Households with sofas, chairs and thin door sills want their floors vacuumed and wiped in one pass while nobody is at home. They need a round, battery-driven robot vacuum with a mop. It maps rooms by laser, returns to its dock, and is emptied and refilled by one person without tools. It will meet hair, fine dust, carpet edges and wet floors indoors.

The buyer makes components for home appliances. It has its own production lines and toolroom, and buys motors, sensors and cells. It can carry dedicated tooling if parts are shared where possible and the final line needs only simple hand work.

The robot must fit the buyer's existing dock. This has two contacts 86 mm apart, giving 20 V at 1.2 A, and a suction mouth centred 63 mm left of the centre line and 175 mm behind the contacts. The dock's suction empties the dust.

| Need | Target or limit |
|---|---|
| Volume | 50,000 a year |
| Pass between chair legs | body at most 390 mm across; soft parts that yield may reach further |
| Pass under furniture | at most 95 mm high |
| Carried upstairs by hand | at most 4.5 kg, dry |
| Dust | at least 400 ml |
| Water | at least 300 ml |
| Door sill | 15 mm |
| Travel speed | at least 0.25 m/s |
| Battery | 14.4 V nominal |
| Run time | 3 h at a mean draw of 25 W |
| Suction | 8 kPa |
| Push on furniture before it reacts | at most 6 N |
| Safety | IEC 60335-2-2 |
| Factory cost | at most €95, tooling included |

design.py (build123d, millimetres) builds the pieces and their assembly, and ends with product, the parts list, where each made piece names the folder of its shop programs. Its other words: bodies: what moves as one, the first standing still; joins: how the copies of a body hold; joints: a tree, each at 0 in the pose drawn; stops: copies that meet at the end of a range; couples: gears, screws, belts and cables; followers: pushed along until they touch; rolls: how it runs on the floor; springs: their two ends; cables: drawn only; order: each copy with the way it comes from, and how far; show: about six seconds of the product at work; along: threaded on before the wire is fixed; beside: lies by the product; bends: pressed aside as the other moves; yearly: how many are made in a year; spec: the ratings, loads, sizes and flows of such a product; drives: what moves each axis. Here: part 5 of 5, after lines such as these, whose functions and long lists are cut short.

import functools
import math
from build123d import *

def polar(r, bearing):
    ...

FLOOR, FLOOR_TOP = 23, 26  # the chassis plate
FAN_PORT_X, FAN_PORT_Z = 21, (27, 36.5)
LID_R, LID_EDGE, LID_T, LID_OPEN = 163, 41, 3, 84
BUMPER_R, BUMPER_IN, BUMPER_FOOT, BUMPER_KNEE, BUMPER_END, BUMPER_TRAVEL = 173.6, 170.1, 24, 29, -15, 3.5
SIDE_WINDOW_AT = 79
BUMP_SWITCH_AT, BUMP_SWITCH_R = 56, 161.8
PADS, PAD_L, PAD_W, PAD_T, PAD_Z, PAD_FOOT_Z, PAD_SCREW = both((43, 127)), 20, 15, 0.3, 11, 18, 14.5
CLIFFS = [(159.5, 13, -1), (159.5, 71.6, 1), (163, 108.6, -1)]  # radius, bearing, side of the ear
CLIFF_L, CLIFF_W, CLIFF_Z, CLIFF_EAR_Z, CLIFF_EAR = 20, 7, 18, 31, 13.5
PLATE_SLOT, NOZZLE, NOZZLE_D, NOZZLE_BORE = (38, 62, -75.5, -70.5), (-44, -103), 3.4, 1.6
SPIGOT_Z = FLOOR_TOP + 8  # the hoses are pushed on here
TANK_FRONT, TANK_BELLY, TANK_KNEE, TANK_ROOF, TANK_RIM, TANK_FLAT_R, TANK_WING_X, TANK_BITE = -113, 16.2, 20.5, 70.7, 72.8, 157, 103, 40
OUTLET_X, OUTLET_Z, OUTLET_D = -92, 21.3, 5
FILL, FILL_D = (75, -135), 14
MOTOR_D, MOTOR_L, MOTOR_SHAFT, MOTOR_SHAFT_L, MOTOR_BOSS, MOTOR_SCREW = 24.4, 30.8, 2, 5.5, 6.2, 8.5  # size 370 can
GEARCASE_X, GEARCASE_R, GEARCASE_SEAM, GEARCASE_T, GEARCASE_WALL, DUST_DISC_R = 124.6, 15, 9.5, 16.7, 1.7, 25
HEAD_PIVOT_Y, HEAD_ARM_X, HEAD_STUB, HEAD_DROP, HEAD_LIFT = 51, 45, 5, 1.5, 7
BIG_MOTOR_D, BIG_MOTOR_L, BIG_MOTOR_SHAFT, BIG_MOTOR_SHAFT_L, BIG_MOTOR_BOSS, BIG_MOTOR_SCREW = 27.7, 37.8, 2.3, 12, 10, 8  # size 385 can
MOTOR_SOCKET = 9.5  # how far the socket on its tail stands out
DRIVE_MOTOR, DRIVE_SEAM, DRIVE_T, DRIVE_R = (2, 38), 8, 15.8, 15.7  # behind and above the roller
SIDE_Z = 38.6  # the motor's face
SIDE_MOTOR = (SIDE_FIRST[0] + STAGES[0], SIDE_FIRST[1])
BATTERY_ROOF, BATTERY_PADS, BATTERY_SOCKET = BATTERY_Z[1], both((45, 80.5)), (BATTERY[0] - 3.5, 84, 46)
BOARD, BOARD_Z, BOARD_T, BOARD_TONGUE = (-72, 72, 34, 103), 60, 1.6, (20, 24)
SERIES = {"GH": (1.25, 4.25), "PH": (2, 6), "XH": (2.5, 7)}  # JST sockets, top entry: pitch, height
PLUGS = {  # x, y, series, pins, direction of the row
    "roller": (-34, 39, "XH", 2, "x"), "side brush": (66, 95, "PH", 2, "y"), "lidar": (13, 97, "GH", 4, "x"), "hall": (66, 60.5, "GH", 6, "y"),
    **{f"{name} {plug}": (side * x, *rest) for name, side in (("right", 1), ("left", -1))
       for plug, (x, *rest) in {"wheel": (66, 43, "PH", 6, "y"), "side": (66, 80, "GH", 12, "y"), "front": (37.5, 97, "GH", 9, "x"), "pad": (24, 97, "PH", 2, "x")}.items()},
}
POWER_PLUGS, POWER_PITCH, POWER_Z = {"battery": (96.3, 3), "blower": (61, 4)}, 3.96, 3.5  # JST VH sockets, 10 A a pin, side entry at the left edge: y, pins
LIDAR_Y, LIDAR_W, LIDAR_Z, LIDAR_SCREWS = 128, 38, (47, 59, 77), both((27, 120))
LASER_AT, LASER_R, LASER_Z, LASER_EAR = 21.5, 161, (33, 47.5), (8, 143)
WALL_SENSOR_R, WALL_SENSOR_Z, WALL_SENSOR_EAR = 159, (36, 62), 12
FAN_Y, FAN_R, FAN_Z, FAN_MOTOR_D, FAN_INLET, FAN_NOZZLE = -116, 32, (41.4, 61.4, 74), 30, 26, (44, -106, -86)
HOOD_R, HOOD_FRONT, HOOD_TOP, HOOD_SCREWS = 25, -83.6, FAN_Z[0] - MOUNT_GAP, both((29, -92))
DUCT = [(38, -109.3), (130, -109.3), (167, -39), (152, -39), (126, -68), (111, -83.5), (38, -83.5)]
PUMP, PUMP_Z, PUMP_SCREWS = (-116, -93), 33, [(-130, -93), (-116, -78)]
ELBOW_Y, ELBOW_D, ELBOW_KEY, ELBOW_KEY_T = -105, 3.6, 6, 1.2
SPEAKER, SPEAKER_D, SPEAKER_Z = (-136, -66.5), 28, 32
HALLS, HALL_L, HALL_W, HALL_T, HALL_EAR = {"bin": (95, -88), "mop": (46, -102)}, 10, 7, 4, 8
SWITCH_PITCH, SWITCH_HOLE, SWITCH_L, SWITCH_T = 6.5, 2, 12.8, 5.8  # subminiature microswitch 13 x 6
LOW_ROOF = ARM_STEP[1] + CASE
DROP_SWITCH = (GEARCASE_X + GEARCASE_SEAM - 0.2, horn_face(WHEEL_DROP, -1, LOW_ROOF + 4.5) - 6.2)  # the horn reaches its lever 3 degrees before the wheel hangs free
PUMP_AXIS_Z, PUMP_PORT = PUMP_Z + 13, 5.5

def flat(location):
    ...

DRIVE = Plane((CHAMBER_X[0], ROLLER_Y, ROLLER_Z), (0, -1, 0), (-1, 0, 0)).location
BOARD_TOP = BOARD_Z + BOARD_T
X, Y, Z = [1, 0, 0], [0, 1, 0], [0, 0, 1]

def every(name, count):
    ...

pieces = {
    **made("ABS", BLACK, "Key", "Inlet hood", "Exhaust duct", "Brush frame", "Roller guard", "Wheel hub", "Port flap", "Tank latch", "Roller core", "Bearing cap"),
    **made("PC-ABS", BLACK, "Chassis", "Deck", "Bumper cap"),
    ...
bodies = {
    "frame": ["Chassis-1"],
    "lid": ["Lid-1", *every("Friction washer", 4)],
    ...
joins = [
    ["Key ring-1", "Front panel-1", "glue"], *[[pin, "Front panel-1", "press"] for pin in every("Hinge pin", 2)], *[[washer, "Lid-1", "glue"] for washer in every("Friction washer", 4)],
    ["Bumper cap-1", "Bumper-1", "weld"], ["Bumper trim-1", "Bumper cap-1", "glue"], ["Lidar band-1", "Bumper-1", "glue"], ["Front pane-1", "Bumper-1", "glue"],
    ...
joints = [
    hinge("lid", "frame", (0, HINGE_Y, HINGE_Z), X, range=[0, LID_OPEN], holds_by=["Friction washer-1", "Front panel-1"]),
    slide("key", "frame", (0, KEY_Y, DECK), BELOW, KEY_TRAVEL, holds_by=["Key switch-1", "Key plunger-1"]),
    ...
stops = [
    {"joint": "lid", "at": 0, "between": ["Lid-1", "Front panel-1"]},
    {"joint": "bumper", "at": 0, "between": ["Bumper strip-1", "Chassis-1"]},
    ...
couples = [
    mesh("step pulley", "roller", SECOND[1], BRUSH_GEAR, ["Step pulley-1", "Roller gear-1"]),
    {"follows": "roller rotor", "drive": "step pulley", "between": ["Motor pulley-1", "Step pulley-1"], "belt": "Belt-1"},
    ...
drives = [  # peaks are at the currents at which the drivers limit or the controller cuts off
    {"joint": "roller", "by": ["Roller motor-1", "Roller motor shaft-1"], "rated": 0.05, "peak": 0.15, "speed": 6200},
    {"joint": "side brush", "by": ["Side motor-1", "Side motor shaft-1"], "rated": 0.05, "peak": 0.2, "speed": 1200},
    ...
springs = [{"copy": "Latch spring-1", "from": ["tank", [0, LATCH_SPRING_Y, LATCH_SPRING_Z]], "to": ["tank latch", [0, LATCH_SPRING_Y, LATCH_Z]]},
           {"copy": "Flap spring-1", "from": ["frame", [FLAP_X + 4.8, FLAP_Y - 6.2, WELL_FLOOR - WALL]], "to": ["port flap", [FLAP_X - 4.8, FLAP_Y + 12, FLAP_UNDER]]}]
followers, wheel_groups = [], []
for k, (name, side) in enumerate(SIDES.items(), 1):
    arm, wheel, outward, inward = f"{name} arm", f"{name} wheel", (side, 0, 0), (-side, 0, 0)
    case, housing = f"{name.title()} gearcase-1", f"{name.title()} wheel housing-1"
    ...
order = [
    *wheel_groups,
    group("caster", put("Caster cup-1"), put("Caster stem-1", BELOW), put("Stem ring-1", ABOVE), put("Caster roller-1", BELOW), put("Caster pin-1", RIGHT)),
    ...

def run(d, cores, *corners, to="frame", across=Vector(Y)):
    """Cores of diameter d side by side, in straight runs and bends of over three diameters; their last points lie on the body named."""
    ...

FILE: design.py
def lead(d, cores, plug, pins, z, *corners, to="frame"):
    """Cores that are crimped on these pins of a plug on the main board, rise to z and run on through the corners."""
    x, y, series, count, along = PLUGS[plug]
    (pitch, height), row = SERIES[series], Vector(X) * math.copysign(1, x) if along == "x" else Vector(Y)
    start = Vector(x, y, BOARD_TOP + height - 1) + row * pitch * (sum(pins) / len(pins) - (count + 1) / 2)
    return run(d, cores, start, (start.X, start.Y, z), *corners, to=to, across=row * math.copysign(1, pins[-1] - pins[0]))


def power_pins(plug, *pins):
    """The middle of these pins of a side-entry plug, whose leads leave over the board's left edge; pin 1 lies in front."""
    y, count = POWER_PLUGS[plug]
    return BOARD[0] + 8, y - POWER_PITCH * (sum(pins) / len(pins) - (count + 1) / 2), BOARD_TOP + POWER_Z


def harness(name, side):
    """The leads that both sides have, to the wheel, the switches, the sensors and the charging pad."""
    on = lambda *corners: [(side * x, y, z) for x, y, z in corners]
    front_cliff, middle_cliff = polar(*CLIFFS[0][:2]), polar(*CLIFFS[1][:2])
    bump, cliff_top, switch_z = polar(BUMP_SWITCH_R - 3.5, BUMP_SWITCH_AT), CLIFF_EAR_Z + 1.5, LOW_ROOF + SWITCH_T / 2
    return [
        lead(1.1, POWER, f"{name} wheel", (1, 2), 75, *on((81.5, 39.5, 75), (81.5, 39.5, 41), (GEARCASE_X - MOTOR_L - 1.6, 49.5, 41)), to=f"{name} arm"),
        lead(THIN, SIGNAL, f"{name} side", (11, 12), 70.3, *on((112, 75.5, 70.3), (145.5, 75.5, 70.3), (145.5, 75.5, switch_z), (145.5, 21, switch_z), (DROP_SWITCH[0], 21, switch_z),
                                                               (DROP_SWITCH[0], DROP_SWITCH[1] - 5, switch_z))),
        lead(THIN, SIGNAL, f"{name} side", (9, 10), 73, *on((112, 73.5, 73), (148.5, 73.5, 73), (*middle_cliff, 73), (*middle_cliff, cliff_top))),
        lead(THIN, SIGNAL, f"{name} side", (6, 7), 73, *on((112, 71.5, 73), (146.3, 71.5, 73), (146.3, -20, 73), (147.5, -20, 29.5), (147.5, -44, 29.5), (*polar(CLIFFS[2][0] - CLIFF_W / 2, CLIFFS[2][1]), 29.5))),
        lead(THIN, SIGNAL, f"{name} front", (8, 9), 73, *on((58, 107.5, 73), (58, 107.5, 59), (88, 120, 59), (112, 108, 59), (*bump, 59), (*bump, FLOOR_TOP + 3.5))),
        lead(THIN, SIGNAL, f"{name} front", (6, 7), 72, *on((36.3, 108.5, 72), (36.3, 108.5, 43), (*polar(LASER_R - 26, LASER_AT), 43), (*polar(LASER_R - 14, LASER_AT), 43))),
        lead(THIN, SIGNAL, f"{name} front", (2, 3), 72, *on((33, 108.5, 72), (33, 108.5, 51), (*front_cliff, 51), (*front_cliff, cliff_top))),
        lead(1.4, POWER[:1] if side > 0 else POWER[1:], f"{name} pad", (1,), 73, *on((28.5, 108, 73), (28.5, 108, 36), (*PADS[0], 36), (*PADS[0], PAD_Z + PAD_T))),
    ]


THIN, POWER, SIGNAL, HOSE = 0.8, ("red rubber", "black rubber"), ("white rubber", "black rubber"), ("#dfe6ea rubber",)
PORT_Z, ROLLER_PLUG = PUMP_Z + 28, flat(DRIVE * Pos(DRIVE_MOTOR[0] - BIG_MOTOR_D / 3, DRIVE_MOTOR[1], -BIG_MOTOR_L - MOTOR_SOCKET))
PACK_PINS, BLOWER_PINS = power_pins("battery", 1, 2), power_pins("blower", 1, 2)

leads = [
    *harness("right", 1), *harness("left", -1),
    run(2.1, POWER, PACK_PINS, (-88, *PACK_PINS[1:]), (-132, PACK_PINS[1] + 3, 62), (-132, BATTERY_SOCKET[1], 62), (-93, BATTERY_SOCKET[1], 62), (-93, *BATTERY_SOCKET[1:]), BATTERY_SOCKET),  # 1.3 mm2; the loop lets the pack down to be unplugged
    run(1.7, POWER, BLOWER_PINS, (-86, *BLOWER_PINS[1:]), (-106, 64.5, 75.5), (-139.2, 64.5, 75.5), (-139.2, -66, 75.5), (-104, -94, 76.5), (-54, -98, 76.5), (-33, -98.5, 70),
        (polar(FAN_MOTOR_D / 2, -63)[0], FAN_Y + polar(FAN_MOTOR_D / 2, -63)[1], 69)),  # 0.8 mm2
    lead(THIN, SIGNAL, "hall", (1, 2), 73, (80, 64, 73), (138.4, 64, 73), (138.4, -46, 73), (138.4, -46, 33), (108, -77, 33), (HALLS["bin"][0], -88, 33), (*HALLS["bin"], FLOOR_TOP + HALL_T - 0.5)),
    lead(THIN, SIGNAL, "hall", (4, 5), 73, (76, 66, 73), (140.6, 66, 73), (140.6, -48, 73), (140.6, -48, 29), (105, -96, 29), (80, HALLS["mop"][1] - 2, 33), (HALLS["mop"][0], HALLS["mop"][1], 33), (*HALLS["mop"], FLOOR_TOP + HALL_T - 0.5)),
    lead(THIN, POWER, "left side", (1, 2), 73, (-112, 67.5, 73), (-142, 67.5, 73), (-142, -70, 73), (-130, PUMP[1], 64), (-66, PUMP[1], 64), (-66, PUMP[1], PUMP_AXIS_Z), (PUMP[0] + 40, PUMP[1], PUMP_AXIS_Z)),
    lead(THIN, SIGNAL, "left side", (3, 4), 73, (-112, 69.5, 73), (-144.2, 69.5, 73), (-144.2, -56.4, 73), (-144.2, -56.4, SPEAKER_Z + 1.1)),
    lead(THIN, SIGNAL, "right side", (3, 2), 73, (112, 69.5, 73), (143, 69.5, 73), (143, 48, 76), (*polar(WALL_SENSOR_R, SIDE_WINDOW_AT), 76), (*polar(WALL_SENSOR_R, SIDE_WINDOW_AT), WALL_SENSOR_Z[1])),
    lead(THIN, POWER, "side brush", (2, 1), 73, (80, SIDE_MOTOR[1], 73), (SIDE_MOTOR[0] - MOTOR_D / 3 - 0.2, SIDE_MOTOR[1], SIDE_Z + MOTOR_L + 2)),
    lead(1.2, POWER, "roller", (1, 2), 75.5, (-24, ROLLER_PLUG[1], 75.5), (-24, ROLLER_PLUG[1], 66), (25, ROLLER_PLUG[1], 66), (25, *ROLLER_PLUG[1:]), ROLLER_PLUG,
         to="brush head"),  # the loop lets the head down to be unplugged
    lead(THIN, SIGNAL, "lidar", (4, 3), 72, (22, 105.5, 72), (22, 105.5, 54), (26, 124, 54), (LIDAR_W / 2, 130, 54)),
    # silicone hoses of 2.5 bore, from the tank's elbow to the pump and on to the nozzle over the mop; they are stretched over their spigots
    run(3.8, HOSE, (OUTLET_X, ELBOW_Y, SPIGOT_Z), (OUTLET_X, ELBOW_Y, PORT_Z + 12.4), (PUMP[0], PUMP[1] - PUMP_PORT, PORT_Z + 12.4), (PUMP[0], PUMP[1] - PUMP_PORT, PORT_Z)),
    run(3.8, HOSE, (PUMP[0], PUMP[1] + PUMP_PORT, PORT_Z), (PUMP[0], PUMP[1] + PUMP_PORT, PORT_Z + 12.4), (*NOZZLE, PORT_Z + 12.4), (*NOZZLE, SPIGOT_Z)),
]

product = {
    "name": "Slim robot vacuum and mop with enclosed lidar",
    "yearly": 50000,
    "pieces": pieces,
    "bodies": bodies,
    "joins": joins,
    "joints": joints,
    "stops": stops,
    "couples": couples,
    "followers": followers,
    "drives": drives,
    "springs": springs,
    "bends": [["Bumper spring-1", "Bumper-1"], ["Suction boot-1", "Deck-1"]],
    "rolls": {"along": Y, "wheels": [["right wheel", "Tyre-1"], ["left wheel", "Tyre-2"], ["caster roller", "Caster roller-1"]]},
    "cables": [core for cores in leads for core in cores],
    "order": order,
    "beside": ["Dust bin-1", "Bin lid-1", "Bin seal-1", "Inlet gasket-1", "Outlet gasket-1", "Inlet flap-1", "Bin flap-1", "Flap reed-1", "Fine filter-1", "Filter foam-1",
               "Mop plate-1", "Mop cloth-1", *every("Mop cushion", 2), *every("Magnet", 2)],
    "show": [
        {"move": {"lid": LID_OPEN}, "seconds": 1.2},
        {"move": {"roll": -300, "lidar": 1080}, "seconds": 1.6},
        {"move": {"roll": -20, "roller": -2160, "side brush": 1080, "fan": 7200, "lidar": 3240, "pump": 720}, "seconds": 2.4, "steady": True},
        {"move": {"bumper": BUMPER_TRAVEL, "brush head": HEAD_LIFT}, "seconds": 0.3},
        {"move": {"roll": -100, "bumper": 0, "brush head": 0, "roller": -2880, "side brush": 1440, "fan": 9720, "lidar": 3960, "pump": 1080}, "seconds": 0.9, "steady": True},
    ],
    "spec": {
        "grams": 3600,
        "volts": 14.4, "watts": 25, "run_hours": 3,  # the mean draw; at full suction it takes 85 W and runs for an hour
        "flows": [  # air comes from the roller through boot, bin and filters, and water goes on through the pump to the mop; each is listed for a part of its way
            {"of": "air", "bar": 0.08, "in": [0, HOOD_FRONT - 2, sum(FAN_PORT_Z) / 2], "out": [DUCT[0][0] + 30, sum(FAN_NOZZLE[1:]) / 2, sum(FAN_Z[:2]) / 2], "bore": 8},
            {"of": "water", "bar": 0.01, "in": [*FILL, TANK_ROOF - 8], "out": [OUTLET_X, ELBOW_Y, SPIGOT_Z - 1], "bore": 1.2},
        ],
    },
}
